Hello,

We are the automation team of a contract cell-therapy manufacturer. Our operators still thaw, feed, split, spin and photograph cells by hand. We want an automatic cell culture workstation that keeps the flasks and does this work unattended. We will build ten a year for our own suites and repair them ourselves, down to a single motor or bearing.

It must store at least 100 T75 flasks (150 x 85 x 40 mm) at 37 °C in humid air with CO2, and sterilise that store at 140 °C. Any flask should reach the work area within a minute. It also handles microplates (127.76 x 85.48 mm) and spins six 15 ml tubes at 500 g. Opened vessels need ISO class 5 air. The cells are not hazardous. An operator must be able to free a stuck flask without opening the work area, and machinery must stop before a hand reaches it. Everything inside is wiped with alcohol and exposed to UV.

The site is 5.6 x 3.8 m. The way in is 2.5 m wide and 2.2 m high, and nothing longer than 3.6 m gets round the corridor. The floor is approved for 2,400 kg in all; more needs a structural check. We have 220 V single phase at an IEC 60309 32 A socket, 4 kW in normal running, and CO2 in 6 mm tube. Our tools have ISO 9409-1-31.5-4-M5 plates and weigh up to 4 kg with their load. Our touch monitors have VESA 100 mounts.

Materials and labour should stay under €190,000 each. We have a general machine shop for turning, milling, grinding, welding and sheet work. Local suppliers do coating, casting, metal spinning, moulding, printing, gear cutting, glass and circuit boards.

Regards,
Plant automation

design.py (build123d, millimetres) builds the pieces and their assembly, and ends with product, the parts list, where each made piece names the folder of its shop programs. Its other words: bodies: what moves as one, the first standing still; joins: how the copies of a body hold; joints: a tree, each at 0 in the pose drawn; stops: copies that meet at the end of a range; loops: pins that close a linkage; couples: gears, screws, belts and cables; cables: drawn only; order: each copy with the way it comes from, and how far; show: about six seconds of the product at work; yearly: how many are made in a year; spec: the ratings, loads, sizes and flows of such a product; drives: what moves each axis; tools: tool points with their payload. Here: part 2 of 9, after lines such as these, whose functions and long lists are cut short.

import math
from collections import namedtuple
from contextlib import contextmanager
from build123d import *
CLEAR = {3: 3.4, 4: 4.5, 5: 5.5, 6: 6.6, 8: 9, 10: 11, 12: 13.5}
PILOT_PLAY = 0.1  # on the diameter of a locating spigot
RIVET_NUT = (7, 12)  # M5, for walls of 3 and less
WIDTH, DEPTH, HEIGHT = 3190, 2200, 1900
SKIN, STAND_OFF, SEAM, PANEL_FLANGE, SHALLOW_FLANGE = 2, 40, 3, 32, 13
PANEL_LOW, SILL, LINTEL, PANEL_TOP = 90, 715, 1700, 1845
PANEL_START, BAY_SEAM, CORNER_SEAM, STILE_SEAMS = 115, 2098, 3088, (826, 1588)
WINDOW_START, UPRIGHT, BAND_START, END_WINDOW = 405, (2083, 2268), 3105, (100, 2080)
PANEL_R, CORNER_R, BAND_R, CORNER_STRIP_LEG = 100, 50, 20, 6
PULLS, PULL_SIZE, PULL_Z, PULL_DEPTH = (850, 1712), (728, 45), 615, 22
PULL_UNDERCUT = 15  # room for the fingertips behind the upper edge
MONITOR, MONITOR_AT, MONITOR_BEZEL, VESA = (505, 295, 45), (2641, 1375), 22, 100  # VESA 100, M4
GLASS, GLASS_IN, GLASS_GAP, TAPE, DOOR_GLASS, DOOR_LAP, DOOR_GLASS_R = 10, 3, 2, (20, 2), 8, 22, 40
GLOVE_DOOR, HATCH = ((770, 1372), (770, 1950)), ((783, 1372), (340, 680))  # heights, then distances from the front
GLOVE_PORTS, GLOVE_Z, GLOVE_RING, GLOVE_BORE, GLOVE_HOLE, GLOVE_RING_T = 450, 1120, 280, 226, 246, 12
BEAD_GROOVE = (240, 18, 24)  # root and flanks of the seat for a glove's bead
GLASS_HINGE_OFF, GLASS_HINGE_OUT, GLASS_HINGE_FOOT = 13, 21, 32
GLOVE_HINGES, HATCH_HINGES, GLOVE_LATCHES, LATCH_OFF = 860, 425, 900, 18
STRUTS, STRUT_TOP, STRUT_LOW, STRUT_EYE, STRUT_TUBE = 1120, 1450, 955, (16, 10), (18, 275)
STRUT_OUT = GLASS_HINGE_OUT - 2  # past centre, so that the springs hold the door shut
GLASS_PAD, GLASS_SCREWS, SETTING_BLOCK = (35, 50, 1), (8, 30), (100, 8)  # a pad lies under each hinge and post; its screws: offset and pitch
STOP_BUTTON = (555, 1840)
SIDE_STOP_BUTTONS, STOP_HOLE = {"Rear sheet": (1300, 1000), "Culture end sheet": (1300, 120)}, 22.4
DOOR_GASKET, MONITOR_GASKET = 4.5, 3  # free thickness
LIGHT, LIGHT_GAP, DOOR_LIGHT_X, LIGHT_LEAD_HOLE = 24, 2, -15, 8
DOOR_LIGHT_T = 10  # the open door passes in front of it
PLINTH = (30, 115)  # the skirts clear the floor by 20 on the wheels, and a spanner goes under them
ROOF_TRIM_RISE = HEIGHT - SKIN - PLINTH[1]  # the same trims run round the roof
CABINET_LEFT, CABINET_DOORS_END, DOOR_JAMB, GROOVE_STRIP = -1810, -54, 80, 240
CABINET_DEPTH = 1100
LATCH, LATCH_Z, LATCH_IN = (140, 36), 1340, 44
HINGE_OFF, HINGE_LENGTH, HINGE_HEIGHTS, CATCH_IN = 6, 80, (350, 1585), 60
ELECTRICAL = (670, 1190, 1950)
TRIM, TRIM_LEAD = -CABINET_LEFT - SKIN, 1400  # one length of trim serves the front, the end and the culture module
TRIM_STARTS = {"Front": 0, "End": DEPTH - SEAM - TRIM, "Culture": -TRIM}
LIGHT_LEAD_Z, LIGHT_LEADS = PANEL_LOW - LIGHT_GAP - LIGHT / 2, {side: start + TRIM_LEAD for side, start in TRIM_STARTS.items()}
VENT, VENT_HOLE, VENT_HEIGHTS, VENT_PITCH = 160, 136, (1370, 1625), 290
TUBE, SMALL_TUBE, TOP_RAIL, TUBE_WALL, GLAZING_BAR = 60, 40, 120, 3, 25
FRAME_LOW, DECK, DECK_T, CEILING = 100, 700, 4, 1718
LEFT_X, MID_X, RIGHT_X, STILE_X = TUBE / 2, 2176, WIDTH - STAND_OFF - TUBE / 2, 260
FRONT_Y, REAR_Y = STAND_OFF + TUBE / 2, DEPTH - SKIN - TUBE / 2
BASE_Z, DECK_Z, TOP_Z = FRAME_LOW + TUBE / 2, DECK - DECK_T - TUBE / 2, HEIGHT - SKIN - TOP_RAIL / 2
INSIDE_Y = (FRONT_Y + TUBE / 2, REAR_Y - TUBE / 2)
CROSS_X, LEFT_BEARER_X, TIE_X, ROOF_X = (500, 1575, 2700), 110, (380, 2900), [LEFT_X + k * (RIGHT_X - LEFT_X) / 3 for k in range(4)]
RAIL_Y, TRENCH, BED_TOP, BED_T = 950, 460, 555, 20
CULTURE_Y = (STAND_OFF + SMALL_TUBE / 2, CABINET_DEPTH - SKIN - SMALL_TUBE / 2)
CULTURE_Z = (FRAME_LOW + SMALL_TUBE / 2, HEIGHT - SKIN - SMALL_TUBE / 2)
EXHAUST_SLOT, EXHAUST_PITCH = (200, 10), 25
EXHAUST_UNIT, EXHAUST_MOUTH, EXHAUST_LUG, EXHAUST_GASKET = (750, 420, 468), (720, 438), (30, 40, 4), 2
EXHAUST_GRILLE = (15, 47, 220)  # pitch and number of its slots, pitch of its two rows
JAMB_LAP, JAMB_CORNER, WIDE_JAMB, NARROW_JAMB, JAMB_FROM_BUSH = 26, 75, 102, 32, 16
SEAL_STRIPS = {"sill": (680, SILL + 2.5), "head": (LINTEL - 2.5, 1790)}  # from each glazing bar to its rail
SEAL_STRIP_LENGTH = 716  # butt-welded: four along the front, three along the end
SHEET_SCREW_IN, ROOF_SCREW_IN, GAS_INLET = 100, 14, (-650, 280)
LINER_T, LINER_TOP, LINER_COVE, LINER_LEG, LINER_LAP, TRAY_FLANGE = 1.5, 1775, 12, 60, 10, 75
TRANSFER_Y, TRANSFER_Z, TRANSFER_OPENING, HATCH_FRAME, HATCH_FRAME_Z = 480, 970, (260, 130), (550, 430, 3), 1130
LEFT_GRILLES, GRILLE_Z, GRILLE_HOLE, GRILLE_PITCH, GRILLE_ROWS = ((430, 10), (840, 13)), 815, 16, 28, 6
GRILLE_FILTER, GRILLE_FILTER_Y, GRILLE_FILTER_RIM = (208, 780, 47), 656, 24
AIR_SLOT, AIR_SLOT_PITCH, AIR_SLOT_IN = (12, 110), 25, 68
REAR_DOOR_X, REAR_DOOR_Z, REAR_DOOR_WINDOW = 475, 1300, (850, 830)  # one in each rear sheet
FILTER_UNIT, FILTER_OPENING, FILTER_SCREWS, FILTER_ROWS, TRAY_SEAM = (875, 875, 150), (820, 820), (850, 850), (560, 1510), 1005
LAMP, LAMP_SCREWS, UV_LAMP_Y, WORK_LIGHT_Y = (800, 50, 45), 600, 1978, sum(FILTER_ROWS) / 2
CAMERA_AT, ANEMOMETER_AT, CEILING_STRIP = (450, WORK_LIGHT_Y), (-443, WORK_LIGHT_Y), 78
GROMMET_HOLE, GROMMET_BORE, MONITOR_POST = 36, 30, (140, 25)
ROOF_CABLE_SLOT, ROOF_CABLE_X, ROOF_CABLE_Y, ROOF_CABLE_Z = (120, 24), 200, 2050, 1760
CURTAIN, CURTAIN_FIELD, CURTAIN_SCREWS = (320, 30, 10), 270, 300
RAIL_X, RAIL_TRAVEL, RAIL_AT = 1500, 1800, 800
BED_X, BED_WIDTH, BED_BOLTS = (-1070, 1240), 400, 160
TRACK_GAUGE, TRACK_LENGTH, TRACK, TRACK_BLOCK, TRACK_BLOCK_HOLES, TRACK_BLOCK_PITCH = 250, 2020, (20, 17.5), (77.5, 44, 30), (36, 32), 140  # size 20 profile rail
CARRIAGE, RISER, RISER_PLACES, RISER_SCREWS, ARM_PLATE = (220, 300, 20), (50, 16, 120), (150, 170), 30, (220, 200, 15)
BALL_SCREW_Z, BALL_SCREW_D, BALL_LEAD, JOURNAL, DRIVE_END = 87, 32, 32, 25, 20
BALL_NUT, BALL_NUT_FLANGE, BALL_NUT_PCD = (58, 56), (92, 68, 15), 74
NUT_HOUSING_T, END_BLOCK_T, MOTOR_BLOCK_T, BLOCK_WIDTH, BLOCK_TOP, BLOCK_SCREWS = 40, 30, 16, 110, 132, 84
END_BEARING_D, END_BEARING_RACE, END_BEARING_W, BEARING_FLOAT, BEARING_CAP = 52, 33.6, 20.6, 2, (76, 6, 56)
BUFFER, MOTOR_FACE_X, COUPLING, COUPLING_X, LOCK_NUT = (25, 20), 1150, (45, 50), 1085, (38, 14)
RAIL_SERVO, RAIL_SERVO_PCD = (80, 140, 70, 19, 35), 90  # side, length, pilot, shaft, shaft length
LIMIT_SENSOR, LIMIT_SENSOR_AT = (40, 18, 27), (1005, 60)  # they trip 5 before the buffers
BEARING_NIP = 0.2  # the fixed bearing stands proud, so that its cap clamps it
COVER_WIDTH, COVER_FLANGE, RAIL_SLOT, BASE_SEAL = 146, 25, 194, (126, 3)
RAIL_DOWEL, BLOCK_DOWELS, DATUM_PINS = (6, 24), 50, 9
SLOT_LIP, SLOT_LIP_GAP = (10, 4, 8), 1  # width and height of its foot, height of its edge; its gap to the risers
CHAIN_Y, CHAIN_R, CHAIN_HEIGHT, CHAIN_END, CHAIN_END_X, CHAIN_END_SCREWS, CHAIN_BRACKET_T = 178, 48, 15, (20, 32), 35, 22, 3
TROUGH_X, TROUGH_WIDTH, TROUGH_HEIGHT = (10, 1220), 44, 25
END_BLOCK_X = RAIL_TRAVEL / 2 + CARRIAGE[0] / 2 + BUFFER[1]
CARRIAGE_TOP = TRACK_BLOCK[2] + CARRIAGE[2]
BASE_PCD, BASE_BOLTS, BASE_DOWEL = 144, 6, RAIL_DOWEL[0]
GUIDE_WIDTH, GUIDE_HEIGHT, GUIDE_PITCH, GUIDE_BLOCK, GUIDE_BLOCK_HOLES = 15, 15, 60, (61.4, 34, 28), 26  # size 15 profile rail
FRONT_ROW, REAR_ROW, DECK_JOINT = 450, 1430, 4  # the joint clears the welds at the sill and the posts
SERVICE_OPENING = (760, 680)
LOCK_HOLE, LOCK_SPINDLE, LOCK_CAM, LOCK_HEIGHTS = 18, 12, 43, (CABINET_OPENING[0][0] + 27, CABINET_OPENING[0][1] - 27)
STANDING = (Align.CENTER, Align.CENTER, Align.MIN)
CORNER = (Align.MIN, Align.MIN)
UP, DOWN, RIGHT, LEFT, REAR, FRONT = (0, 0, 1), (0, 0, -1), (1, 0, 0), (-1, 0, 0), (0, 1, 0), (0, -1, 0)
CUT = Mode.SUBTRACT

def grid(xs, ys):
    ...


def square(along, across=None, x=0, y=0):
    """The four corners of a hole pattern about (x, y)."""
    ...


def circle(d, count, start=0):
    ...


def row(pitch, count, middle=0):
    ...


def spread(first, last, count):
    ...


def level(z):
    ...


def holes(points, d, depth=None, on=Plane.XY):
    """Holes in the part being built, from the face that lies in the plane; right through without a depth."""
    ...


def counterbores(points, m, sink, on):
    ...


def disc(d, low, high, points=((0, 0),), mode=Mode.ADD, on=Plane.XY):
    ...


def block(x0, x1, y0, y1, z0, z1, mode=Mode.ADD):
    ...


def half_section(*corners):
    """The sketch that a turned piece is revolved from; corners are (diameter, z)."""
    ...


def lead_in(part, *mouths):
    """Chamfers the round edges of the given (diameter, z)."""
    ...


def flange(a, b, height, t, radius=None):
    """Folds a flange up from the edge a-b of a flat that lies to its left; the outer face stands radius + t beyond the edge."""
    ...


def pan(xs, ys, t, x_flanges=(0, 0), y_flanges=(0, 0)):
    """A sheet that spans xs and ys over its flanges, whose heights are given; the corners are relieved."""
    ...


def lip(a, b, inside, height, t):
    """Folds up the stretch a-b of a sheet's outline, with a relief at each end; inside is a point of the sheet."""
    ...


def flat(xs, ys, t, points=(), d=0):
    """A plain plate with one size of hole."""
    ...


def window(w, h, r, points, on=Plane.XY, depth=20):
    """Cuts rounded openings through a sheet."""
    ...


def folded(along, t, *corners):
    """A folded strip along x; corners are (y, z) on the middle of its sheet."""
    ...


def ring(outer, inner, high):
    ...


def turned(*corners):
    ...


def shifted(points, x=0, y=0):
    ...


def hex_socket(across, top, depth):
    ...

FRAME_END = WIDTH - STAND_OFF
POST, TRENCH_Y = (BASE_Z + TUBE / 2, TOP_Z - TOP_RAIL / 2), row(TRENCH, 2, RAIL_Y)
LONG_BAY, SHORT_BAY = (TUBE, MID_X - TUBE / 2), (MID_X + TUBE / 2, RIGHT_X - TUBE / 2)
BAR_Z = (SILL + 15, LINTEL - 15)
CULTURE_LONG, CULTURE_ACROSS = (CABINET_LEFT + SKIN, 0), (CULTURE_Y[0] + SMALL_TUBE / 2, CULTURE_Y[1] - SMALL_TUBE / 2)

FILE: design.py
def window_panel(edge, sill, seam, start, jamb, end, radius=0, sill_lip=True):
    """Runs under or over a window from start to end, and round the window's corner as far as the stile's seam."""
    rise, run = math.copysign(1, sill - edge), math.copysign(1, end - start)
    seam, end = seam - rise * SEAM / 2, end - run * SEAM / 2
    inside, clear = ((edge + sill) / 2, (start + end) / 2), radius + CORNER_STRIP_LEG + SKIN + 1
    with BuildPart() as panel:
        with BuildSketch() as outline:
            corners = [(edge, start), (seam, start), (seam, jamb), (sill, jamb), (sill, end), (edge, end)]
            Polygon(*corners[::int(rise * run)], align=None)
            fillet(outline.vertices().sort_by_distance((sill, jamb))[0], PANEL_R)
            if radius:
                fillet(outline.vertices().sort_by_distance((edge, start))[0], radius)
        extrude(amount=SKIN, dir=UP)
        lip((edge, start + run * clear), (edge, end), inside, PANEL_FLANGE, SKIN)
        lip((edge + rise * (clear + 10 * (not radius)), start), (seam, start), inside, PANEL_FLANGE, SKIN)
        if sill_lip:
            lip((sill, jamb + run * (PANEL_R + 2 * SKIN)), (sill, end), inside, SHALLOW_FLANGE, SKIN)
    return panel.part


def plain_panel(heights, along, x_flanges=(0, 0), y_flanges=(0, 0)):
    with BuildPart() as panel:
        pan(heights, along, SKIN, x_flanges, y_flanges)
    return panel.part


def rolled_corner(heights, lead, radius, tail):
    """A quarter turn of that outer radius between two flats; the turn begins at y = 0."""
    with BuildPart() as corner:
        block(*heights, -lead, 0, 0, SKIN)
        flange((heights[1], 0), (heights[0], 0), radius + tail, SKIN, radius - SKIN)
    return corner.part


def between(low, high):
    return low + SEAM / 2, high - SEAM / 2


def setting_places(name):
    start, end, _ = PANES[name]
    return row((end - start) / 2, 2, (start + end) / 2)


def make_front_lower_panel():
    ends = [WINDOW_START + PANEL_R + 2 * SKIN, *[y for ledge in setting_places("Front") for y in row(SETTING_BLOCK[0] + 10, 2, ledge)], BAY_SEAM - SEAM / 2]
    with BuildPart() as panel:
        add(window_panel(PANEL_LOW, SILL, STILE_SEAMS[0], PANEL_START, WINDOW_START, BAY_SEAM, PANEL_R, sill_lip=False))
        for a, b in zip(ends[::2], ends[1::2]):  # its lip leaves room for the glass ledges
            lip((SILL, a), (SILL, b), (PULL_Z, a), SHALLOW_FLANGE, SKIN)
        window(*PULL_SIZE[::-1], 3, grid([PULL_Z], PULLS))
    return panel.part


def make_pull_recess():
    low, high = row(PULL_SIZE[1] + 3 * SKIN, 2)
    return plain_panel((low, high + PULL_UNDERCUT - SKIN / 2), row(PULL_SIZE[0] + 3 * SKIN, 2), (PULL_DEPTH, PULL_DEPTH), (PULL_DEPTH, PULL_DEPTH))


def make_front_fascia():
    return window_panel(PANEL_TOP, LINTEL, STILE_SEAMS[1], PANEL_START, WINDOW_START, BAY_SEAM, PANEL_R)


def make_front_stile():
    return plain_panel(between(*STILE_SEAMS), (PANEL_START, WINDOW_START), y_flanges=(PANEL_FLANGE, SHALLOW_FLANGE))


def make_upright():
    return plain_panel(between(SILL, LINTEL), UPRIGHT, y_flanges=(SHALLOW_FLANGE, SHALLOW_FLANGE))


def make_monitor_lower_panel():
    return plain_panel((PANEL_LOW, SILL), between(BAY_SEAM, CORNER_SEAM), (PANEL_FLANGE, SHALLOW_FLANGE), (PANEL_FLANGE, PANEL_FLANGE))


def make_monitor_fascia():
    return plain_panel((LINTEL, PANEL_TOP), between(BAY_SEAM, CORNER_SEAM), (SHALLOW_FLANGE, PANEL_FLANGE), (PANEL_FLANGE, PANEL_FLANGE))


def corner_panel(heights, start):
    return rolled_corner(heights, WIDTH - CORNER_R - start, CORNER_R, END_WINDOW[0] - CORNER_R - SEAM / 2)


def make_lower_corner():
    return corner_panel((PANEL_LOW, SILL), CORNER_SEAM + SEAM / 2)


def make_corner_band():
    return corner_panel(between(SILL, LINTEL), BAND_START)


def make_upper_corner():
    return corner_panel((LINTEL, PANEL_TOP), CORNER_SEAM + SEAM / 2)


def make_corner_strip():
    return rolled_corner((0, PANEL_FLANGE - SKIN), CORNER_STRIP_LEG, PANEL_R, CORNER_STRIP_LEG)


def make_end_lower_panel():
    with BuildPart() as panel:
        add(window_panel(PANEL_LOW, SILL, STILE_SEAMS[0], DEPTH - SEAM, END_WINDOW[1], END_WINDOW[0]))
        holes([STOP_BUTTON], STOP_HOLE)
    return panel.part


def make_end_fascia():
    return window_panel(PANEL_TOP, LINTEL, STILE_SEAMS[1], DEPTH - SEAM, END_WINDOW[1], END_WINDOW[0])


def make_end_stile():
    return plain_panel(between(*STILE_SEAMS), (END_WINDOW[1], DEPTH - SEAM), y_flanges=(SHALLOW_FLANGE, PANEL_FLANGE))


def make_front_trim():
    return flat(PLINTH, (0, TRIM), SKIN, [(LIGHT_LEAD_Z, TRIM_LEAD)], LIGHT_LEAD_HOLE)


def make_corner_trim():
    return rolled_corner(PLINTH, FRAME_END - BAND_R - TRIM, BAND_R + SKIN, TRIM_STARTS["End"] - STAND_OFF - BAND_R)


def make_door_jamb():
    return flat((PLINTH[1], PLINTH[0] + ROOF_TRIM_RISE), (0, DOOR_JAMB), SKIN)


# Screwed sheets of the rear and left sides: width, and the heights of their rows of screws
SIDE_SHEETS = {"Rear sheet": ((WIDTH - ELECTRICAL[0]) / 2, (BASE_Z, DECK_Z, TOP_Z)), "Left sheet": (DEPTH - CABINET_DEPTH - SKIN, (BASE_Z, DECK_Z, TOP_Z)),
               "Culture rear sheet": (-CULTURE_LONG[0] / 2, CULTURE_Z), "Culture end sheet": (CABINET_DEPTH - STAND_OFF, CULTURE_Z)}


def side_screws(name):
    width, rows = SIDE_SHEETS[name]
    return grid(rows, (SHEET_SCREW_IN, width - SHEET_SCREW_IN + 20))


def side_sheet(name, vent_heights=(), slots=0):
    width = SIDE_SHEETS[name][0]
    with BuildPart() as sheet:
        add(flat((PLINTH[0], HEIGHT - SKIN), between(0, width), SKIN, side_screws(name), CLEAR[5]))
        if slots:
            window(*EXHAUST_SLOT, EXHAUST_SLOT[1] / 2, grid(vent_heights, row(EXHAUST_PITCH, slots, width / 2)))
        if name in SIDE_STOP_BUTTONS:
            holes([SIDE_STOP_BUTTONS[name]], STOP_HOLE)
    return sheet.part


def make_rear_sheet():
    """Its grille lies over the mouth of an exhaust unit."""
    pitch, count, rows = EXHAUST_GRILLE
    with BuildPart() as sheet:
        add(side_sheet("Rear sheet"))
        window(*EXHAUST_SLOT, EXHAUST_SLOT[1] / 2, grid(row(rows, 2, POST[0] + EXHAUST_UNIT[2] / 2), row(pitch, count, REAR_DOOR_X)))
        window(*REAR_DOOR_WINDOW, 10, [(REAR_DOOR_Z, REAR_DOOR_X)])
    return sheet.part


def make_left_sheet():
    return side_sheet("Left sheet")


def make_culture_rear_sheet():
    return side_sheet("Culture rear sheet", (300, 1700), 20)  # for the heat of fridge and incubator


def make_culture_end_sheet():
    return side_sheet("Culture end sheet")


ROOF_EDGES, ROOF_BAY = (*ROOF_X[:3], FRAME_END + SKIN), ROOF_X[1] - ROOF_X[0]
CULTURE_ROOF_SCREWS = grid(spread(CULTURE_LONG[0] + 2 * SHEET_SCREW_IN, -2 * SHEET_SCREW_IN, 3), CULTURE_Y)


def roof_screws(bay):
    return grid(row(ROOF_BAY - 4 * SHEET_SCREW_IN, 2, ROOF_X[bay] + ROOF_BAY / 2), (FRONT_Y + ROOF_SCREW_IN, REAR_Y))


def roof_sheet(bay):
    with BuildPart() as roof:
        block(ROOF_EDGES[bay] + 1, ROOF_EDGES[bay + 1], STAND_OFF - SKIN, DEPTH - SKIN * (bay == 2), 0, SKIN)
        if bay == 2:
            fillet(roof.edges().filter_by(Axis.Z).sort_by_distance((WIDTH, 0))[0], BAND_R + SKIN)
        holes(roof_screws(bay), CLEAR[5])
        window(FILTER_OPENING[0], AIR_SLOT[0], AIR_SLOT[0] / 2, grid([ROOF_X[bay] + ROOF_BAY / 2], [y for fan in FILTER_ROWS for y in row(AIR_SLOT_PITCH, 16, fan)]))  # air intake
    return roof.part


def make_roof_sheet():
    return roof_sheet(0)


def make_corner_roof_sheet():
    return roof_sheet(2)


def make_culture_roof():
    with BuildPart() as roof:
        add(flat((CABINET_LEFT, 0), (STAND_OFF - SKIN, CABINET_DEPTH), SKIN, CULTURE_ROOF_SCREWS, CLEAR[5]))
        holes([GAS_INLET], GROMMET_HOLE)
    return roof.part


DOOR_SEAM = (CABINET_LEFT + CABINET_DOORS_END) / 2
ELECTRICAL_DOOR = ELECTRICAL[1] / 2 - 40


def make_left_door():
    with BuildPart() as door:
        pan((PANEL_LOW, PANEL_TOP), (CABINET_LEFT, DOOR_SEAM - 2), SKIN, (PANEL_FLANGE,) * 2, (PANEL_FLANGE,) * 2)
        window(LATCH[0] - 10, LATCH[1] - 8, 1, [(LATCH_Z, DOOR_SEAM - LATCH_IN)])
    return door.part


def make_right_door():
    start, end, clear = DOOR_SEAM + 2, CABINET_DOORS_END, PANEL_R + CORNER_STRIP_LEG + SKIN + 1
    with BuildPart() as door:
        block(PANEL_LOW, PANEL_TOP, start, end, 0, SKIN)
        fillet(door.edges().filter_by(Axis.Z).group_by(Axis.Y)[-1], PANEL_R)
        for a, b in (((PANEL_LOW, start + 10), (PANEL_LOW, end - clear)), ((PANEL_TOP, start + 10), (PANEL_TOP, end - clear)),
                     ((PANEL_LOW + 10, start), (PANEL_TOP - 10, start)), ((PANEL_LOW + clear, end), (PANEL_TOP - clear, end))):
            lip(a, b, (LATCH_Z, (start + end) / 2), PANEL_FLANGE, SKIN)
        window(LATCH[0] - 10, LATCH[1] - 8, 1, [(LATCH_Z, DOOR_SEAM + LATCH_IN)])
    return door.part


def snap_in(w, h, deep):
    """The body of a fitting behind a cut-out of w x h in a door, with a barb on each long side."""
    block(0.2 - w / 2, w / 2 - 0.2, 0.2 - h / 2, h / 2 - 0.2, 0, deep)
    block(1.7 - w / 2, w / 2 - 1.7, 1.7 - h / 2, h / 2 - 1.7, 0, deep, CUT)
    for y in (-h / 2 - 0.5, h / 2 - 0.5):
        block(-10, 10, y, y + 1, SKIN + 0.05, SKIN + 3)


def make_flush_latch():
    with BuildPart() as latch:
        with BuildSketch():
            RectangleRounded(*LATCH, 5)
        extrude(amount=-4)
        snap_in(LATCH[0] - 10, LATCH[1] - 8, 18)
        window(96, 24, 3, [(14, 0)], level(-4), 2)
        block(-30, 58, -9, 9, -9, -2)  # lever
        disc(18, -6, -4, [(-50, 0)])  # push button
    return latch.part


def make_door_catch():
    with BuildPart() as catch:
        block(-8, 8, -20, 20, SKIN, STAND_OFF)
        counterbores([(0, 0)], 5, STAND_OFF - SKIN - 6, Plane((0, 0, SKIN), RIGHT, DOWN))
    return catch.part


def make_hinge_frame_leaf():
    """The pin runs along z, the frame lies at y = HINGE_OFF, and a lug stops the door at a right angle."""
    half = HINGE_LENGTH / 2
    with BuildPart() as leaf:
        block(-12, 30, 3, HINGE_OFF, -half, half)
        block(-12, -7.5, -3, 3, -half, half)
        disc(11.6, -half, half)
        block(-7.5, 7.5, -7, 7, -half / 2 - 0.05, half / 2 + 0.05, CUT)
        disc(6, -half, half)
    return leaf.part


def make_hinge_door_leaf():
    quarter = HINGE_LENGTH / 4
    with BuildPart() as leaf:
        block(3, HINGE_OFF, -24, 0, -quarter, quarter)
        disc(11.6, -quarter, quarter)
        Hole(3.03)
    return leaf.part


def vent_places():
    return grid(VENT_HEIGHTS, row(VENT_PITCH, 2))


def make_electrical_door():
    with BuildPart() as door:
        pan((PANEL_LOW, PANEL_TOP), row(ELECTRICAL_DOOR - 2, 2), SKIN, (PANEL_FLANGE,) * 2, (PANEL_FLANGE,) * 2)
        window(VENT_HOLE, VENT_HOLE, 0.5, vent_places())
        window(LATCH[0] - 10, LATCH[1] - 8, 1, [(TRANSFER_Z, 0)])
        holes(grid(LOCK_HEIGHTS, [0]), LOCK_HOLE)
    return door.part


def make_cam_lock():
    bore = LOCK_SPINDLE + 0.06
    return turned((bore, 0), (LOCK_HOLE - 0.4, 0), (LOCK_HOLE - 0.4, SKIN), (LOCK_HOLE + 4, SKIN), (LOCK_HOLE + 4, STAND_OFF - 0.05), (bore, STAND_OFF - 0.05))


def make_lock_spindle():
    """Its cam lies behind the cabinet's front."""
    with BuildPart() as spindle:
        disc(LOCK_SPINDLE + 3, -2, -0.05)
        disc(LOCK_SPINDLE, -1, STAND_OFF)
        with BuildSketch(level(STAND_OFF)), Locations((LOCK_CAM / 2 - 5, 0)):
            SlotOverall(LOCK_CAM + 10, 20)
        extrude(amount=4)
        block(-4, 4, -1, 1, -2, 6, CUT)  # key way
    return spindle.part


def make_vent_filter():
    with BuildPart() as vent:
        with BuildSketch():
            RectangleRounded(VENT, VENT, 6)
        extrude(amount=-9)
        with Locations(*[(x, 0, -9) for x in row(16, 9)]):
            Box(9, VENT - 20, 7, align=STANDING, mode=CUT)
        snap_in(VENT_HOLE, VENT_HOLE, 22)
    return vent.part


def light_loop(closed_end, open_end, thick=LIGHT):
    """A light strip along the top of a panel, round its end and back along its foot."""
    run, middle = math.copysign(1, open_end - closed_end), (PANEL_LOW + PANEL_TOP) / 2
    high, long = PANEL_TOP - PANEL_LOW + 2 * LIGHT_GAP, 2 * abs(open_end - closed_end)
    with BuildPart() as strip:
        with BuildSketch(), Locations((middle, open_end)):
            RectangleRounded(high + 2 * LIGHT, long + 2 * LIGHT, PANEL_R + LIGHT_GAP + LIGHT)
            RectangleRounded(high, long, PANEL_R + LIGHT_GAP, mode=CUT)
            Rectangle(2 * high, long, align=(Align.CENTER, Align.MIN if run > 0 else Align.MAX), mode=CUT)
        extrude(amount=-thick, dir=UP)
    return strip.part


def make_door_light():
    return light_loop(DOOR_LIGHT_X, CULTURE_LONG[0], DOOR_LIGHT_T)


def make_front_light():
    return light_loop(PANEL_START - LIGHT_GAP, FRAME_END - BAND_R - 1)


def make_end_light():
    with BuildPart() as strip:
        flange((LIGHT, 0), (0, 0), DEPTH - SEAM - STAND_OFF + SKIN + LIGHT, LIGHT, BAND_R + SKIN)
    return strip.part


def make_electrical_light():
    return flat((0, LIGHT), row(ELECTRICAL[1] - 10, 2), LIGHT)


# ---------------------------------------------------------------- glazing


def middle_of(span):
    return (span[0] + span[1]) / 2


GLOVE_Y, HATCH_Z = middle_of(GLOVE_DOOR[1]), middle_of(HATCH[0])
GLOVE_AXIS, HATCH_AXIS = GLOVE_DOOR[0][1] + GLASS_HINGE_OFF, HATCH[1][1] + GLASS_HINGE_OFF
GLOVE_PINS, HATCH_PINS = grid([GLOVE_AXIS], row(GLOVE_HINGES, 2, GLOVE_Y)), grid(row(HATCH_HINGES, 2, HATCH_Z), [HATCH_AXIS])
PANES = {"Front": (WINDOW_START, UPRIGHT[0], 0), "Monitor": (UPRIGHT[1], BAND_START, None), "End": (*END_WINDOW, -1)}  # start, end, and which of them is rounded
TAPED = {"Front": ("Front", "Monitor"), "End": ("End",)}
STRUT_POST_WIDTH = GLASS_PAD[1]
STRUT_POSTS = row(STRUTS - STRUT_EYE[1] - STRUT_POST_WIDTH - 0.2, 2, GLOVE_Y)
LATCH_PLACES = [*grid([GLOVE_DOOR[0][0] - LATCH_OFF], row(GLOVE_LATCHES, 2, GLOVE_Y)), (HATCH_Z, HATCH[1][0] - LATCH_OFF)]
STRUT_LENGTH = STRUT_TOP - STRUT_LOW
STRUT_STROKE = STRUT_LENGTH - math.hypot(GLOVE_AXIS - STRUT_LOW - STRUT_OUT + GLASS_HINGE_OUT, STRUT_TOP - GLOVE_AXIS - STRUT_OUT + GLASS_HINGE_OUT)


def pad_screws(side, x=0, y=0):
    """Those of a foot at (x, y), which lie off its middle to that side."""
    return grid([x + side * GLASS_SCREWS[0]], row(GLASS_SCREWS[1], 2, y))


def strut_screws(side):
    return [spot for y in STRUT_POSTS for spot in pad_screws(side, STRUT_TOP if side > 0 else STRUT_LOW, y)]


def glove_hinge_screws(side):
    return [spot for z, y in GLOVE_PINS for spot in pad_screws(side, z + side * GLASS_HINGE_FOOT, y)]


def hatch_hinge_screws(side):
    return [spot[::-1] for z, y in HATCH_PINS for spot in pad_screws(side, y + side * GLASS_HINGE_FOOT, z)]


def window_outline(name, inset=GLASS_GAP):
    start, end, round_at = PANES[name]
    with BuildSketch() as outline:
        with Locations((SILL + inset, start + inset)):
            Rectangle(LINTEL - SILL - 2 * inset, end - start - 2 * inset, align=CORNER)
        if round_at is not None:
            fillet(outline.vertices().group_by(Axis.Y)[round_at], PANEL_R - inset)
    return outline.sketch


def make_glazing_tape(side):
    inset = GLASS_GAP + 3
    with BuildPart() as band:
        for name in TAPED[side]:
            extrude(window_outline(name, inset), TAPE[1])
            extrude(window_outline(name, inset + TAPE[0]), TAPE[1], mode=CUT)
        if side == "Front":  # it runs on behind the upright
            for low in (SILL + inset, LINTEL - inset - TAPE[0]):
                block(low, low + TAPE[0], UPRIGHT[0] - inset, UPRIGHT[1] + inset, 0, TAPE[1])
    return band.part


def window_jamb(along, flanges, rounded_for=None):
    """Carries the tape of a pane's upright edge, and is folded back to a post."""
    with BuildPart() as sheet:
        pan((BAR_Z[0] + GLAZING_BAR / 2, BAR_Z[1] - GLAZING_BAR / 2), along, SKIN, y_flanges=flanges)
        if rounded_for:
            extrude(window_outline(rounded_for, JAMB_LAP + 2), SKIN, mode=CUT)
    return sheet.part


def make_front_jamb():
    return window_jamb((STILE_X + JAMB_FROM_BUSH, WINDOW_START + JAMB_CORNER), (GLAZING_BAR, 0), "Front")


def make_end_jamb():
    return window_jamb((END_WINDOW[1] - JAMB_CORNER, REAR_Y - JAMB_FROM_BUSH), (0, GLAZING_BAR), "End")


def make_wide_jamb():
    return window_jamb((-JAMB_LAP, WIDE_JAMB - JAMB_LAP), (0, GLAZING_BAR))


def make_narrow_jamb():
    return window_jamb((-JAMB_LAP, NARROW_JAMB - JAMB_LAP), (0, GLAZING_BAR))


def make_sill_strip():
    return flat(SEAL_STRIPS["sill"], (0, SEAL_STRIP_LENGTH), SKIN)


def make_head_strip():
    return flat(SEAL_STRIPS["head"], (0, SEAL_STRIP_LENGTH), SKIN)


def make_front_pane():
    with BuildPart() as glass:
        extrude(window_outline("Front"), GLASS)
    return glass.part


def make_monitor_pane():
    with BuildPart() as glass:
        extrude(window_outline("Monitor"), GLASS)
        window(MONITOR[1] + 2 * GLASS_GAP, MONITOR[0] + 2 * GLASS_GAP, 6, [MONITOR_AT[::-1]])
    return glass.part


def door_outline(door, inset, z=0):
    (low, high), (near, far) = door
    with BuildSketch(level(z)) as outline, Locations((middle_of(door[0]), middle_of(door[1]))):
        RectangleRounded(high - low - 2 * inset, far - near - 2 * inset, max(DOOR_GLASS_R - inset, 10))
    return outline.sketch


def make_end_pane():
    with BuildPart() as glass:
        extrude(window_outline("End"), GLASS)
        for door in (GLOVE_DOOR, HATCH):
            extrude(door_outline(door, DOOR_LAP / 2), GLASS, mode=CUT)
        holes(glove_hinge_screws(1) + hatch_hinge_screws(1) + strut_screws(1) + LATCH_PLACES, GLASS)
    return glass.part


def make_glove_door():
    with BuildPart() as glass:
        extrude(door_outline(GLOVE_DOOR, 0), -DOOR_GLASS)
        holes(grid([GLOVE_Z], row(GLOVE_PORTS, 2, GLOVE_Y)), GLOVE_HOLE)
        holes(glove_hinge_screws(-1) + strut_screws(-1), GLASS)
    return glass.part


def make_loading_hatch():
    with BuildPart() as glass:
        extrude(door_outline(HATCH, 0), -DOOR_GLASS)
        holes(hatch_hinge_screws(-1), GLASS)
    return glass.part


def door_gasket(door):
    with BuildPart() as gasket:
        extrude(door_outline(door, 1, GLASS_IN), -DOOR_GASKET)
        extrude(door_outline(door, DOOR_LAP / 2 - 1, GLASS_IN), -DOOR_GASKET, mode=CUT)
    return gasket.part


def make_glove_door_gasket():
    return door_gasket(GLOVE_DOOR)


def make_hatch_gasket():
    return door_gasket(HATCH)


def make_glass_bush():
    with BuildPart() as bush:
        revolve(half_section((5.2, 1 - DOOR_GLASS), (GLASS - 0.2, 1 - DOOR_GLASS), (GLASS - 0.2, 0), (14, 0), (14, 2), (5.2, 2)), Axis.Z)
    return bush.part


def make_glass_pad():
    return flat(row(GLASS_PAD[0], 2), row(GLASS_PAD[1], 2), GLASS_PAD[2], pad_screws(1), CLEAR[5])


def glove_ring_blank():
    spigot = GLOVE_HOLE - 1
    return turned((GLOVE_BORE + 6, -GLOVE_RING_T), (GLOVE_RING - 8, -GLOVE_RING_T), (GLOVE_RING, 4 - GLOVE_RING_T), (GLOVE_RING, 0), (spigot, 0),
                  (spigot, 28), (spigot - 4, 30), (GLOVE_BORE, 30), (GLOVE_BORE, 3 - GLOVE_RING_T))


def make_glove_ring():
    root, low, high = BEAD_GROOVE
    with BuildPart() as port:
        add(glove_ring_blank())
        revolve(half_section((root, low), (GLOVE_HOLE, low), (GLOVE_HOLE, high), (root, high)), Axis.Z, mode=CUT)
    return port.part


def make_glove():
    cuff, (root, low, high) = GLOVE_HOLE - 1, BEAD_GROOVE
    with BuildPart() as glove:
        revolve(half_section((cuff, 12), (cuff + 4, 12), (cuff + 4, 34), (150, 52), (0, 56), (0, 54), (149, 50), (cuff, 32),
                             (cuff, high), (root, high - 1), (root, low + 1), (cuff, low)), Axis.Z)
    return glove.part


def make_glove_clamp():
    bore = GLOVE_HOLE + 2.6  # drawn tight
    with BuildPart() as band:
        add(ring(bore + 1.6, bore, 12))
        block(bore / 2 + 0.2, bore / 2 + 10, -12, 12, 0, 12)  # worm
    return band.part


BASE_FOOT, LEAF_FOOT = GLASS_HINGE_OUT + GLASS_IN - GLASS_PAD[2], GLASS_HINGE_OUT - DOOR_GLASS - GLASS_PAD[2]


def make_glass_hinge_base():
    """The pin runs along y; x points away from the door, z into the machine."""
    half = GLASS_PAD[1] / 2
    with BuildPart() as base:
        block(0, GLASS_HINGE_FOOT, -half, half, 2, 12)
        block(*row(GLASS_PAD[0], 2, GLASS_HINGE_FOOT), -half, half, 8, BASE_FOOT)
        disc(11, -half, half, on=Plane.XZ)
        block(-8, 9, -half / 2 - 0.05, half / 2 + 0.05, -8, BASE_FOOT, CUT)
        disc(5, -half, half, on=Plane.XZ)
        holes(pad_screws(1, GLASS_HINGE_FOOT), 5, 10, level(BASE_FOOT))
    return base.part


def make_glass_hinge_leaf():
    half = GLASS_PAD[1] / 2
    with BuildPart() as leaf:
        block(-GLASS_HINGE_FOOT, 0, -half / 2, half / 2, 0, 8)
        block(*row(GLASS_PAD[0], 2, -GLASS_HINGE_FOOT), -half, half, 0, LEAF_FOOT)
        disc(11, -half / 2, half / 2, on=Plane.XZ)
        holes([(0, 0)], 5.06, on=Plane.XZ)
        holes(pad_screws(-1, -GLASS_HINGE_FOOT), 5, 10, level(LEAF_FOOT))
    return leaf.part


def make_turn_latch_base():
    with BuildPart() as base:
        revolve(half_section((0, -DOOR_GLASS - 10), (14, -DOOR_GLASS - 10), (14, -DOOR_GLASS - 8.05), (8, -DOOR_GLASS - 8.05), (8, -DOOR_GLASS), (24, -DOOR_GLASS), (24, GLASS_IN), (0, GLASS_IN)), Axis.Z)
        holes([(0, 0)], 5, 9, level(GLASS_IN))
    return base.part


def make_turn_latch_lever():
    with BuildPart() as lever:
        for z, inset in ((0, 5), (2.5, 0), (8, 0)):  # the ramp draws the door onto its gasket
            with BuildSketch(level(-DOOR_GLASS - z)), Locations((28, 0)):
                SlotOverall(80 - 2 * inset, 20 - 2 * inset)
        loft(ruled=True)
        disc(18, -DOOR_GLASS - 8, -DOOR_GLASS)
        Hole(4.03)
    return lever.part


def strut_post(glass, side):
    """Stands on a pad on the glass, with its toe toward the strut, whose pin runs along y."""
    seat = glass - GLASS_PAD[2]
    with BuildPart() as post:
        block(*row(GLASS_PAD[0], 2), *row(STRUT_POST_WIDTH, 2), -STRUT_OUT - 10, seat)
        holes(pad_screws(side), 5, 12, level(seat))
        for end in row(STRUT_POST_WIDTH, 2):
            holes([(0, -STRUT_OUT)], 6, 15, Plane.XZ.offset(end))
    return post.part


def make_upper_strut_post():
    return strut_post(GLASS_IN, 1)


def make_lower_strut_post():
    return strut_post(-DOOR_GLASS, -1)


def make_shoulder_screw():
    with BuildPart() as screw:
        revolve(half_section((0, -11), (6, -11), (6, 0), (8, 0), (8, STRUT_EYE[1] + 0.2), (13, STRUT_EYE[1] + 0.2), (13, STRUT_EYE[1] + 5.7), (0, STRUT_EYE[1] + 5.7)), Axis.Z)
        hex_socket(4, STRUT_EYE[1] + 5.7, 3.3)
    return screw.part


def strut_eye():
    disc(STRUT_EYE[0], *row(STRUT_EYE[1], 2), on=Plane.XZ)
    holes([(0, 0)], 8.1, on=Plane.XZ)


def make_gas_spring_tube():
    d, length = STRUT_TUBE
    with BuildPart() as tube:
        disc(8, -25, 0, on=Plane.YZ)
        disc(d, -length, -25, on=Plane.YZ)
        disc(8.06, -length, 30 + STRUT_STROKE - length, mode=CUT, on=Plane.YZ)
        strut_eye()
    return tube.part


def make_gas_spring_rod():
    with BuildPart() as rod:
        disc(8, 0, STRUT_LENGTH - STRUT_TUBE[1] + 30, on=Plane.YZ)
        strut_eye()
    return rod.part


def make_door_switch():
    return flat((-12, 12), (-44, 44), 13)


def make_door_magnet():
    return flat((-6, 6), (-44, 44), 10)


def make_setting_block():
    return flat((0, GLASS_GAP), row(SETTING_BLOCK[0], 2), SETTING_BLOCK[1])


def make_light_curtain():
    with BuildPart() as sensor:
        Box(*CURTAIN, align=STANDING)
        Box(CURTAIN_FIELD, CURTAIN[1], 32, align=STANDING)
        holes(circle(CURTAIN_SCREWS, 2), CLEAR[5])
    return sensor.part


def make_monitor_gasket():
    w, h, _ = MONITOR
    with BuildPart() as gasket:
        with BuildSketch():
            RectangleRounded(h + 2 * MONITOR_GASKET, w + 2 * MONITOR_GASKET, 4 + MONITOR_GASKET)
            RectangleRounded(h, w, 5, mode=CUT)
        extrude(amount=GLASS)
    return gasket.part


def make_monitor():
    w, h, deep = MONITOR
    with BuildPart() as case:
        with BuildSketch():
            RectangleRounded(h, w, 5)
        extrude(amount=deep)
        Box(h - 2 * MONITOR_BEZEL, w - 2 * MONITOR_BEZEL, 3, align=STANDING, mode=CUT)
        holes(square(VESA), 4, 10, level(deep))
    return case.part


def make_monitor_screen():
    return flat(row(MONITOR[1] - 2 * MONITOR_BEZEL, 2), row(MONITOR[0] - 2 * MONITOR_BEZEL, 2), 2)


def make_monitor_post():
    with BuildPart() as post:
        pan((DECK - DECK_T, POST[1]), row(MONITOR_POST[0], 2), SKIN, y_flanges=(MONITOR_POST[1],) * 2)
        holes(square(VESA, x=MONITOR_AT[1]), CLEAR[4])
    return post.part


def make_stop_button():
    with BuildPart() as button:
        revolve(half_section((0, -22), (26, -22), (30, -19), (30, -12), (18, -10), (18, -6), (29, -6), (29, 0), (22, 0), (22, 14), (20, 14), (20, 45), (0, 45)), Axis.Z)
    return button.part


def make_button_nut():
    return ring(29, 22, 6)


# ---------------------------------------------------------------- chamber

DECK_Y = ((STAND_OFF + DECK_JOINT, RAIL_Y - 0.5), (RAIL_Y + 0.5, INSIDE_Y[1] - LINER_T - 1))
LINER_HEIGHTS = (DECK - DECK_T - 2 * LINER_LAP, LINER_TOP)
TRANSFER_OPENING_AT = (TRANSFER_Z + 25, TRANSFER_Y)
REAR_DOORS = [REAR_DOOR_X + k * SIDE_SHEETS["Rear sheet"][0] for k in range(2)]
GRILLE_FILTER_SCREWS = square(GRILLE_FILTER[0] - GRILLE_FILTER_RIM, 600)


def make_left_liner():
    """Drawn with y toward the front, and coved into the rear wall. Its foot laps the side rail, notched over the trench rails, and so closes the plenum."""
    turn = LINER_COVE + LINER_T - INSIDE_Y[1]
    with BuildPart() as wall:
        block(*LINER_HEIGHTS, turn, -INSIDE_Y[0] - LINER_T, 0, LINER_T)
        flange((LINER_HEIGHTS[0], turn), (LINER_HEIGHTS[1], turn), LINER_LEG, LINER_T, LINER_COVE)
        for heights in ((0, DECK + 0.5), (CEILING, HEIGHT)):  # the cove runs from the deck to the ceiling
            block(*heights, -DEPTH, turn + 2 * LINER_T, 0, LINER_LEG, CUT)
        for y in row(TRENCH + TUBE, 2, RAIL_Y):
            block(0, DECK - DECK_T + 0.5, *row(TUBE + 1, 2, -y), 0, LINER_T, CUT)
        window(*TRANSFER_OPENING[::-1], 20, [(TRANSFER_OPENING_AT[0], -TRANSFER_Y)])
        holes([spot for y, count in LEFT_GRILLES for spot in grid(row(GRILLE_PITCH, GRILLE_ROWS, GRILLE_Z), row(GRILLE_PITCH, count, -y))], GRILLE_HOLE)
        holes(shifted(GRILLE_FILTER_SCREWS, GRILLE_Z, -GRILLE_FILTER_Y), RIVET_NUT[0])
    return wall.part


def make_hatch_frame():
    with BuildPart() as frame:
        with BuildSketch(), Locations((HATCH_FRAME_Z, 0)):
            RectangleRounded(HATCH_FRAME[1], HATCH_FRAME[0], 50)
        extrude(amount=HATCH_FRAME[2])
        window(*TRANSFER_OPENING[::-1], 20, [(TRANSFER_OPENING_AT[0], 0)])
    return frame.part


def make_grille_filter():
    """Its sealing face lies on z = 0."""
    high, long, deep = GRILLE_FILTER
    with BuildPart() as panel:
        Box(*GRILLE_FILTER, align=STANDING)
        with Locations((0, 0, 0), (0, 0, deep)):
            Box(high - 2 * GRILLE_FILTER_RIM, long - 2 * GRILLE_FILTER_RIM, 8, mode=CUT)
        counterbores(GRILLE_FILTER_SCREWS, 5, deep - 10, level(deep))
    return panel.part


REAR_SLOTS = [x + ROOF_BAY / 2 + ROOF_CABLE_X for x in ROOF_X[1:3]]


def make_long_rear_liner():
    """It ends on the face of the end post."""
    with BuildPart() as wall:
        block(TUBE + LINER_LEG, SHORT_BAY[1] + LINER_LAP, DECK + 0.5, LINER_TOP + 25, 0, LINER_T)
        window(*ROOF_CABLE_SLOT, 10, grid(REAR_SLOTS, [ROOF_CABLE_Z]))
        window(*SERVICE_OPENING[::-1], 20, grid(REAR_DOORS, [REAR_DOOR_Z]))
        for x in ROOF_X[1:]:
            block(x - TUBE / 2 - 2, x + TUBE / 2 + 2, LINER_TOP, HEIGHT, 0, LINER_T, CUT)
    return wall.part


TRAY_WIDTH, TRAY_LENGTH = ROOF_BAY - TUBE - 2 * LINER_T, (INSIDE_Y[0], INSIDE_Y[1] - LINER_T)


def ceiling_screws():
    """For the two lamps, the camera and the anemometer."""
    return [grid(row(LAMP_SCREWS, 2), [y]) for y in (UV_LAMP_Y, WORK_LIGHT_Y)] + [grid([x], row(40, 2, y)) for x, y in (CAMERA_AT, ANEMOMETER_AT)]

def ceiling_tray(start, end):
    with BuildPart() as tray:
        pan(row(TRAY_WIDTH, 2), TRAY_LENGTH, LINER_T, (TRAY_FLANGE,) * 2, (TRAY_FLANGE,) * 2)
        window(*FILTER_OPENING, 10, grid([0], FILTER_ROWS))
        holes([spot for y in FILTER_ROWS for spot in square(*FILTER_SCREWS, y=y)], CLEAR[5])
        holes(sum(ceiling_screws(), []), CLEAR[4])
        holes([(0, UV_LAMP_Y), (0, WORK_LIGHT_Y), CAMERA_AT, ANEMOMETER_AT], 16)  # sockets
        window(*ROOF_CABLE_SLOT, 10, [(ROOF_CABLE_Y, ROOF_CABLE_Z - CEILING)], Plane.YZ, ROOF_BAY)
        window(*ROOF_CABLE_SLOT, 10, [(ROOF_CABLE_X, ROOF_CABLE_Z - CEILING)], Plane.XZ.offset(-INSIDE_Y[1]))
        block(-ROOF_BAY, ROOF_BAY, start, end, 0, TRAY_FLANGE, Mode.INTERSECT)
    return tray.part


def make_front_ceiling_tray():
    """An ear of its front flange passes under the cross rail to the next tray; the corners are welded tight."""
    with BuildPart() as tray:
        add(ceiling_tray(0, TRAY_SEAM))
        for low, relief in ((0, 0), (2 * LINER_T, 3 * LINER_T)):
            block(*row(ROOF_BAY - TRAY_WIDTH + 2 * relief, 2, -ROOF_BAY / 2), TRAY_LENGTH[0], TRAY_LENGTH[0] + LINER_T, low, POST[1] - CEILING)
    return tray.part


def make_rear_ceiling_tray():
    return ceiling_tray(TRAY_SEAM, DEPTH)


def make_ceiling_strip():
    return flat(row(CEILING_STRIP, 2), TRAY_LENGTH, LINER_T)


def make_edge_trim():
    w, h = ROOF_CABLE_SLOT
    with BuildPart() as trim:
        for grow, low, high, mode in ((3, 0, 1.5, Mode.ADD), (0, -2 * LINER_T, 0, Mode.ADD), (-1.5, -2 * LINER_T, 1.5, CUT)):
            with BuildSketch(level(low)):
                RectangleRounded(w + 2 * grow, h + 2 * grow, 10 + grow)
            extrude(amount=high - low, mode=mode)
    return trim.part


def make_filter_unit():
    w, long, high = FILTER_UNIT
    with BuildPart() as unit:
        Box(w, long, high - 20, align=STANDING)
        disc(380, high - 20, high)
        disc(340, high - 15, high, mode=CUT)
        disc(110, high - 15, high - 2)
        block(-40, 40, long / 2, long / 2 + 30, 70, 120)  # terminal box
        holes(square(*FILTER_SCREWS), 5, 12)
    return unit.part


def make_diffuser():
    with BuildPart() as screen:
        Box(*FILTER_UNIT[:2], 8, align=STANDING)
        block(*row(FILTER_OPENING[0], 2), *row(FILTER_OPENING[1], 2), 1, 8, CUT)
        holes(square(*FILTER_SCREWS), CLEAR[5])
    return screen.part


def ceiling_fitting(screws):
    disc(14, 0, 12)  # socket
    holes(screws, 4, 10)


def make_uv_lamp():
    long, wide, high = LAMP
    with BuildPart() as lamp:
        block(*row(long, 2), *row(wide, 2), -high, 0)
        block(*row(long - 50, 2), -wide, wide, -high, -15, CUT)
        disc(19, *row(long - 50, 2), [(0, 13 - high)], on=Plane.YZ)
        ceiling_fitting(grid(row(LAMP_SCREWS, 2), [0]))
    return lamp.part


def make_work_light():
    with BuildPart() as lamp:
        block(*row(LAMP[0], 2), *row(LAMP[1], 2), -16, 0)
        fillet(lamp.edges().filter_by(Axis.X).group_by(Axis.Z)[0], 10)
        ceiling_fitting(grid(row(LAMP_SCREWS, 2), [0]))
    return lamp.part


def make_camera():
    with BuildPart() as camera:
        block(-22, 22, -28, 28, -32, 0)
        disc(30, -62, -32)
        ceiling_fitting(grid([0], row(40, 2)))
    return camera.part


def make_anemometer():
    with BuildPart() as probe:
        disc(56, -12, 0)
        disc(9, -70, -12)
        disc(8, 0, 180, [(0, -63)], on=Plane.YZ.rotated((0, 0, 45)))
        ceiling_fitting(grid([0], row(40, 2)))
    return probe.part


# ---------------------------------------------------------------- rail

BED_BOLT_PLACES = grid([x - RAIL_X for x in CROSS_X], row(BED_BOLTS, 2))
BLOCK_XS = (-END_BLOCK_X - END_BLOCK_T / 2, END_BLOCK_X + END_BLOCK_T / 2, MOTOR_FACE_X - MOTOR_BLOCK_T / 2)
SENSOR_PLACES = grid(row(2 * LIMIT_SENSOR_AT[0], 2), [LIMIT_SENSOR_AT[1]])
TRACK_BLOCK_SCREWS = [spot for x, y in square(TRACK_BLOCK_PITCH, TRACK_GAUGE) for spot in square(*TRACK_BLOCK_HOLES, x, y)]
RISER_SCREW_PLACES = [(u, y) for x, y in square(*RISER_PLACES) for u in row(RISER_SCREWS, 2, x)]
BALL_NUT_SCREWS = [spot for k, spot in enumerate(circle(BALL_NUT_PCD, 6, 30)) if k % 3 != 1]
COVER_X = (TIE_X[0] - TUBE / 2 + 10, TIE_X[1] + TUBE / 2 - 10)
COVER_SCREWS = grid(TIE_X, row(100, 2))
DATUM_PLACES = grid(row(4 * GUIDE_PITCH, DATUM_PINS), [-(TRACK_GAUGE + TRACK[0] + RAIL_DOWEL[0]) / 2])  # the front rail is pushed against them, and the carriage sets the rear one
CHAIN_SCREWS, TROUGH_SCREW = grid([CHAIN_END_X], row(CHAIN_END_SCREWS, 2, CHAIN_Y)), (TROUGH_X[1] - 15, CHAIN_Y)
CHAIN_BRACKET_SCREWS, CHAIN_SEAT = grid(row(40, 2, 10), [TRACK_GAUGE / 2]), LINER_T + 2 * CHAIN_R


def underside(z):
    return Plane((0, 0, z), RIGHT, DOWN)


def make_rail_bed():
    with BuildPart() as bed:
        block(*BED_X, *row(BED_WIDTH, 2), -BED_T, 0)
        holes([(x, y) for x, _ in rail_holes(TRACK_LENGTH) for y in row(TRACK_GAUGE, 2)] + SENSOR_PLACES, 5, 15)
        holes(BED_BOLT_PLACES, 8)
        holes(grid(BLOCK_XS, row(BLOCK_SCREWS, 2)), CLEAR[8])
        holes(grid(BLOCK_XS, row(BLOCK_DOWELS, 2)) + DATUM_PLACES, RAIL_DOWEL[0])
        holes([*CHAIN_SCREWS, TROUGH_SCREW], 4)
    return bed.part


def make_chain_trough():
    with BuildPart() as trough:
        pan(TROUGH_X, row(TROUGH_WIDTH, 2, CHAIN_Y), LINER_T, y_flanges=(TROUGH_HEIGHT,) * 2)
        holes([*CHAIN_SCREWS, TROUGH_SCREW], CLEAR[4])
    return trough.part


def make_chain_bracket():
    half, edge = CHAIN_BRACKET_T / 2, CARRIAGE[1] / 2 - 5
    top = CHAIN_SEAT - CARRIAGE_TOP - half
    with BuildPart() as bracket:
        folded((-20, CHAIN_END_X + CHAIN_END[0] / 2), CHAIN_BRACKET_T, (edge - 35, half), (edge, half), (edge, top), (BED_WIDTH / 2, top))
        holes(CHAIN_BRACKET_SCREWS, CLEAR[5])
        holes(CHAIN_SCREWS, 4)
    return bracket.part


def make_chain_end():
    with BuildPart() as end:
        Box(*CHAIN_END, CHAIN_HEIGHT, align=STANDING)
        holes([(0, CHAIN_HEIGHT / 2)], 9, on=Plane.YZ)
        holes(circle(CHAIN_END_SCREWS, 2, 90), CLEAR[4])
    return end.part


def make_slot_lip():
    """A kerb on the slot's edge at y = 0 keeps spills out. Nothing rubs, and the chamber's air flows down between two lips."""
    (wide, kerb, edge), reach = SLOT_LIP, (RAIL_SLOT - COVER_WIDTH) / 4 - RISER[1] / 2 - SLOT_LIP_GAP
    with BuildPart() as strip:
        with BuildSketch(Plane.YZ):
            Polygon((-wide, 0), (0, 0), (0, kerb), (reach, edge), (0, edge), (-wide / 2, kerb), align=None)
        extrude(amount=(COVER_X[1] - COVER_X[0]) / 2, both=True)
    return strip.part


def make_track_rail():
    return profile_rail(TRACK_LENGTH, *TRACK, 6, 9.5, 8.5)


def make_track_block():
    return rail_block(TRACK_BLOCK, *TRACK, square(*TRACK_BLOCK_HOLES), 5)


def make_carriage():
    with BuildPart() as plate:
        Box(*CARRIAGE, align=STANDING)
        fillet(plate.edges().filter_by(Axis.Z), 8)
        holes(TRACK_BLOCK_SCREWS, CLEAR[5])
        counterbores(RISER_SCREW_PLACES, 6, 10, underside(0))
        counterbores(grid([0], row(BLOCK_SCREWS, 2)), 8, 9, underside(0))
        holes(grid([0], row(BLOCK_DOWELS, 2)), RAIL_DOWEL[0])
        holes(CHAIN_BRACKET_SCREWS, 5)
    return plate.part


def make_riser():
    with BuildPart() as post:
        Box(*RISER, align=STANDING)
        for z in (0, RISER[2]):
            holes(grid(row(RISER_SCREWS, 2), [0]), 6, 15, level(z))
    return post.part


def make_arm_plate():
    top = ARM_PLATE[2]
    with BuildPart() as plate:
        Box(*ARM_PLATE, align=STANDING)
        fillet(plate.edges().filter_by(Axis.Z), 8)
        with BuildSketch(level(top)):  # O-ring groove
            Circle(BASE_SEAL[0] / 2 + 4)
            Circle(BASE_SEAL[0] / 2, mode=CUT)
        extrude(amount=-0.8 * BASE_SEAL[1], mode=CUT)
        Hole(45)  # cable
        counterbores(RISER_SCREW_PLACES, 6, 6.5, level(top))
        counterbores(circle(BASE_PCD, BASE_BOLTS), 6, 6.5, underside(0))
        holes(circle(BASE_PCD, 2, 30), BASE_DOWEL)
    return plate.part


def make_base_seal():
    with BuildPart() as seal:
        Torus(sum(BASE_SEAL) / 2, BASE_SEAL[1] / 2)
    return seal.part


def screw_block(thick, foot):
    """Drawn flat about the ball screw; it stands at the height foot, on two screws and two dowels."""
    block(*row(BLOCK_WIDTH, 2), foot - BALL_SCREW_Z, BLOCK_TOP - BALL_SCREW_Z, 0, thick)
    holes(grid(row(BLOCK_SCREWS, 2), [thick / 2]), 8, 14, Plane.XZ.offset(BALL_SCREW_Z - foot))
    holes(grid(row(BLOCK_DOWELS, 2), [thick / 2]), RAIL_DOWEL[0], 10, Plane.XZ.offset(BALL_SCREW_Z - foot))


def make_nut_housing():
    with BuildPart() as housing:
        screw_block(NUT_HOUSING_T, CARRIAGE_TOP)
        Hole((BALL_NUT[0] + PILOT_PLAY) / 2)
        lead_in(housing, (BALL_NUT[0] + PILOT_PLAY, NUT_HOUSING_T))
        holes(BALL_NUT_SCREWS, 8, 19, level(NUT_HOUSING_T))
    return housing.part


def make_end_block():
    with BuildPart() as housing:
        screw_block(END_BLOCK_T, 0)
        Hole(END_BEARING_D / 2 - 4)
        holes([(0, 0)], END_BEARING_D, END_BEARING_W - BEARING_NIP, level(END_BLOCK_T))
        lead_in(housing, (END_BEARING_D, END_BLOCK_T))
        holes(square(BEARING_CAP[2]), 5, 14, level(END_BLOCK_T))
        holes([(0, CARRIAGE_TOP - CARRIAGE[2] / 2 - BALL_SCREW_Z)], 6, 14)  # buffer
    return housing.part


def make_bearing_cap():
    side, thick, screws = BEARING_CAP
    with BuildPart() as cap:
        with BuildSketch():
            RectangleRounded(side, side, 8)
            Circle(END_BEARING_D / 2 - 4, mode=CUT)
        extrude(amount=thick)
        holes(square(screws), CLEAR[5])
    return cap.part


def make_motor_block():
    with BuildPart() as plate:
        screw_block(MOTOR_BLOCK_T, 0)
        Hole((RAIL_SERVO[2] + PILOT_PLAY) / 2)
        lead_in(plate, (RAIL_SERVO[2] + PILOT_PLAY, MOTOR_BLOCK_T))
        holes(circle(RAIL_SERVO_PCD, 4, 45), 6)
    return plate.part


SCREW_SHOULDERS = (END_BEARING_W - BEARING_FLOAT - END_BLOCK_X - END_BLOCK_T, END_BLOCK_X + END_BLOCK_T + BEARING_NIP - END_BEARING_W)


def make_ball_screw():
    (left, right), outer = SCREW_SHOULDERS, END_BLOCK_X + END_BLOCK_T
    start, thread_end, end = left - END_BEARING_W - 1, outer + LOCK_NUT[1] + 2, COUPLING_X + 22
    with BuildPart() as screw:
        revolve(half_section((0, start), (JOURNAL - 1, start), (JOURNAL, start + 0.5), (JOURNAL, left), (BALL_SCREW_D, left), (BALL_SCREW_D, right), (JOURNAL, right),
                             (JOURNAL, thread_end), (DRIVE_END, thread_end), (DRIVE_END, end), (0, end)), Axis.Z)
    return screw.part


def make_ball_nut():
    d, flats, thick = BALL_NUT_FLANGE
    with BuildPart() as nut:
        disc(d, 0, thick)
        Box(d, flats, 2 * thick, mode=Mode.INTERSECT)
        disc(BALL_NUT[0], -BALL_NUT[1], 0)
        Hole(BALL_SCREW_D / 2)
        holes(BALL_NUT_SCREWS, CLEAR[8])
    return nut.part


def make_end_bearing_outer():
    return ring(END_BEARING_D, END_BEARING_RACE + 0.1, END_BEARING_W)


def make_end_bearing_inner():
    return ring(END_BEARING_RACE, JOURNAL, END_BEARING_W)
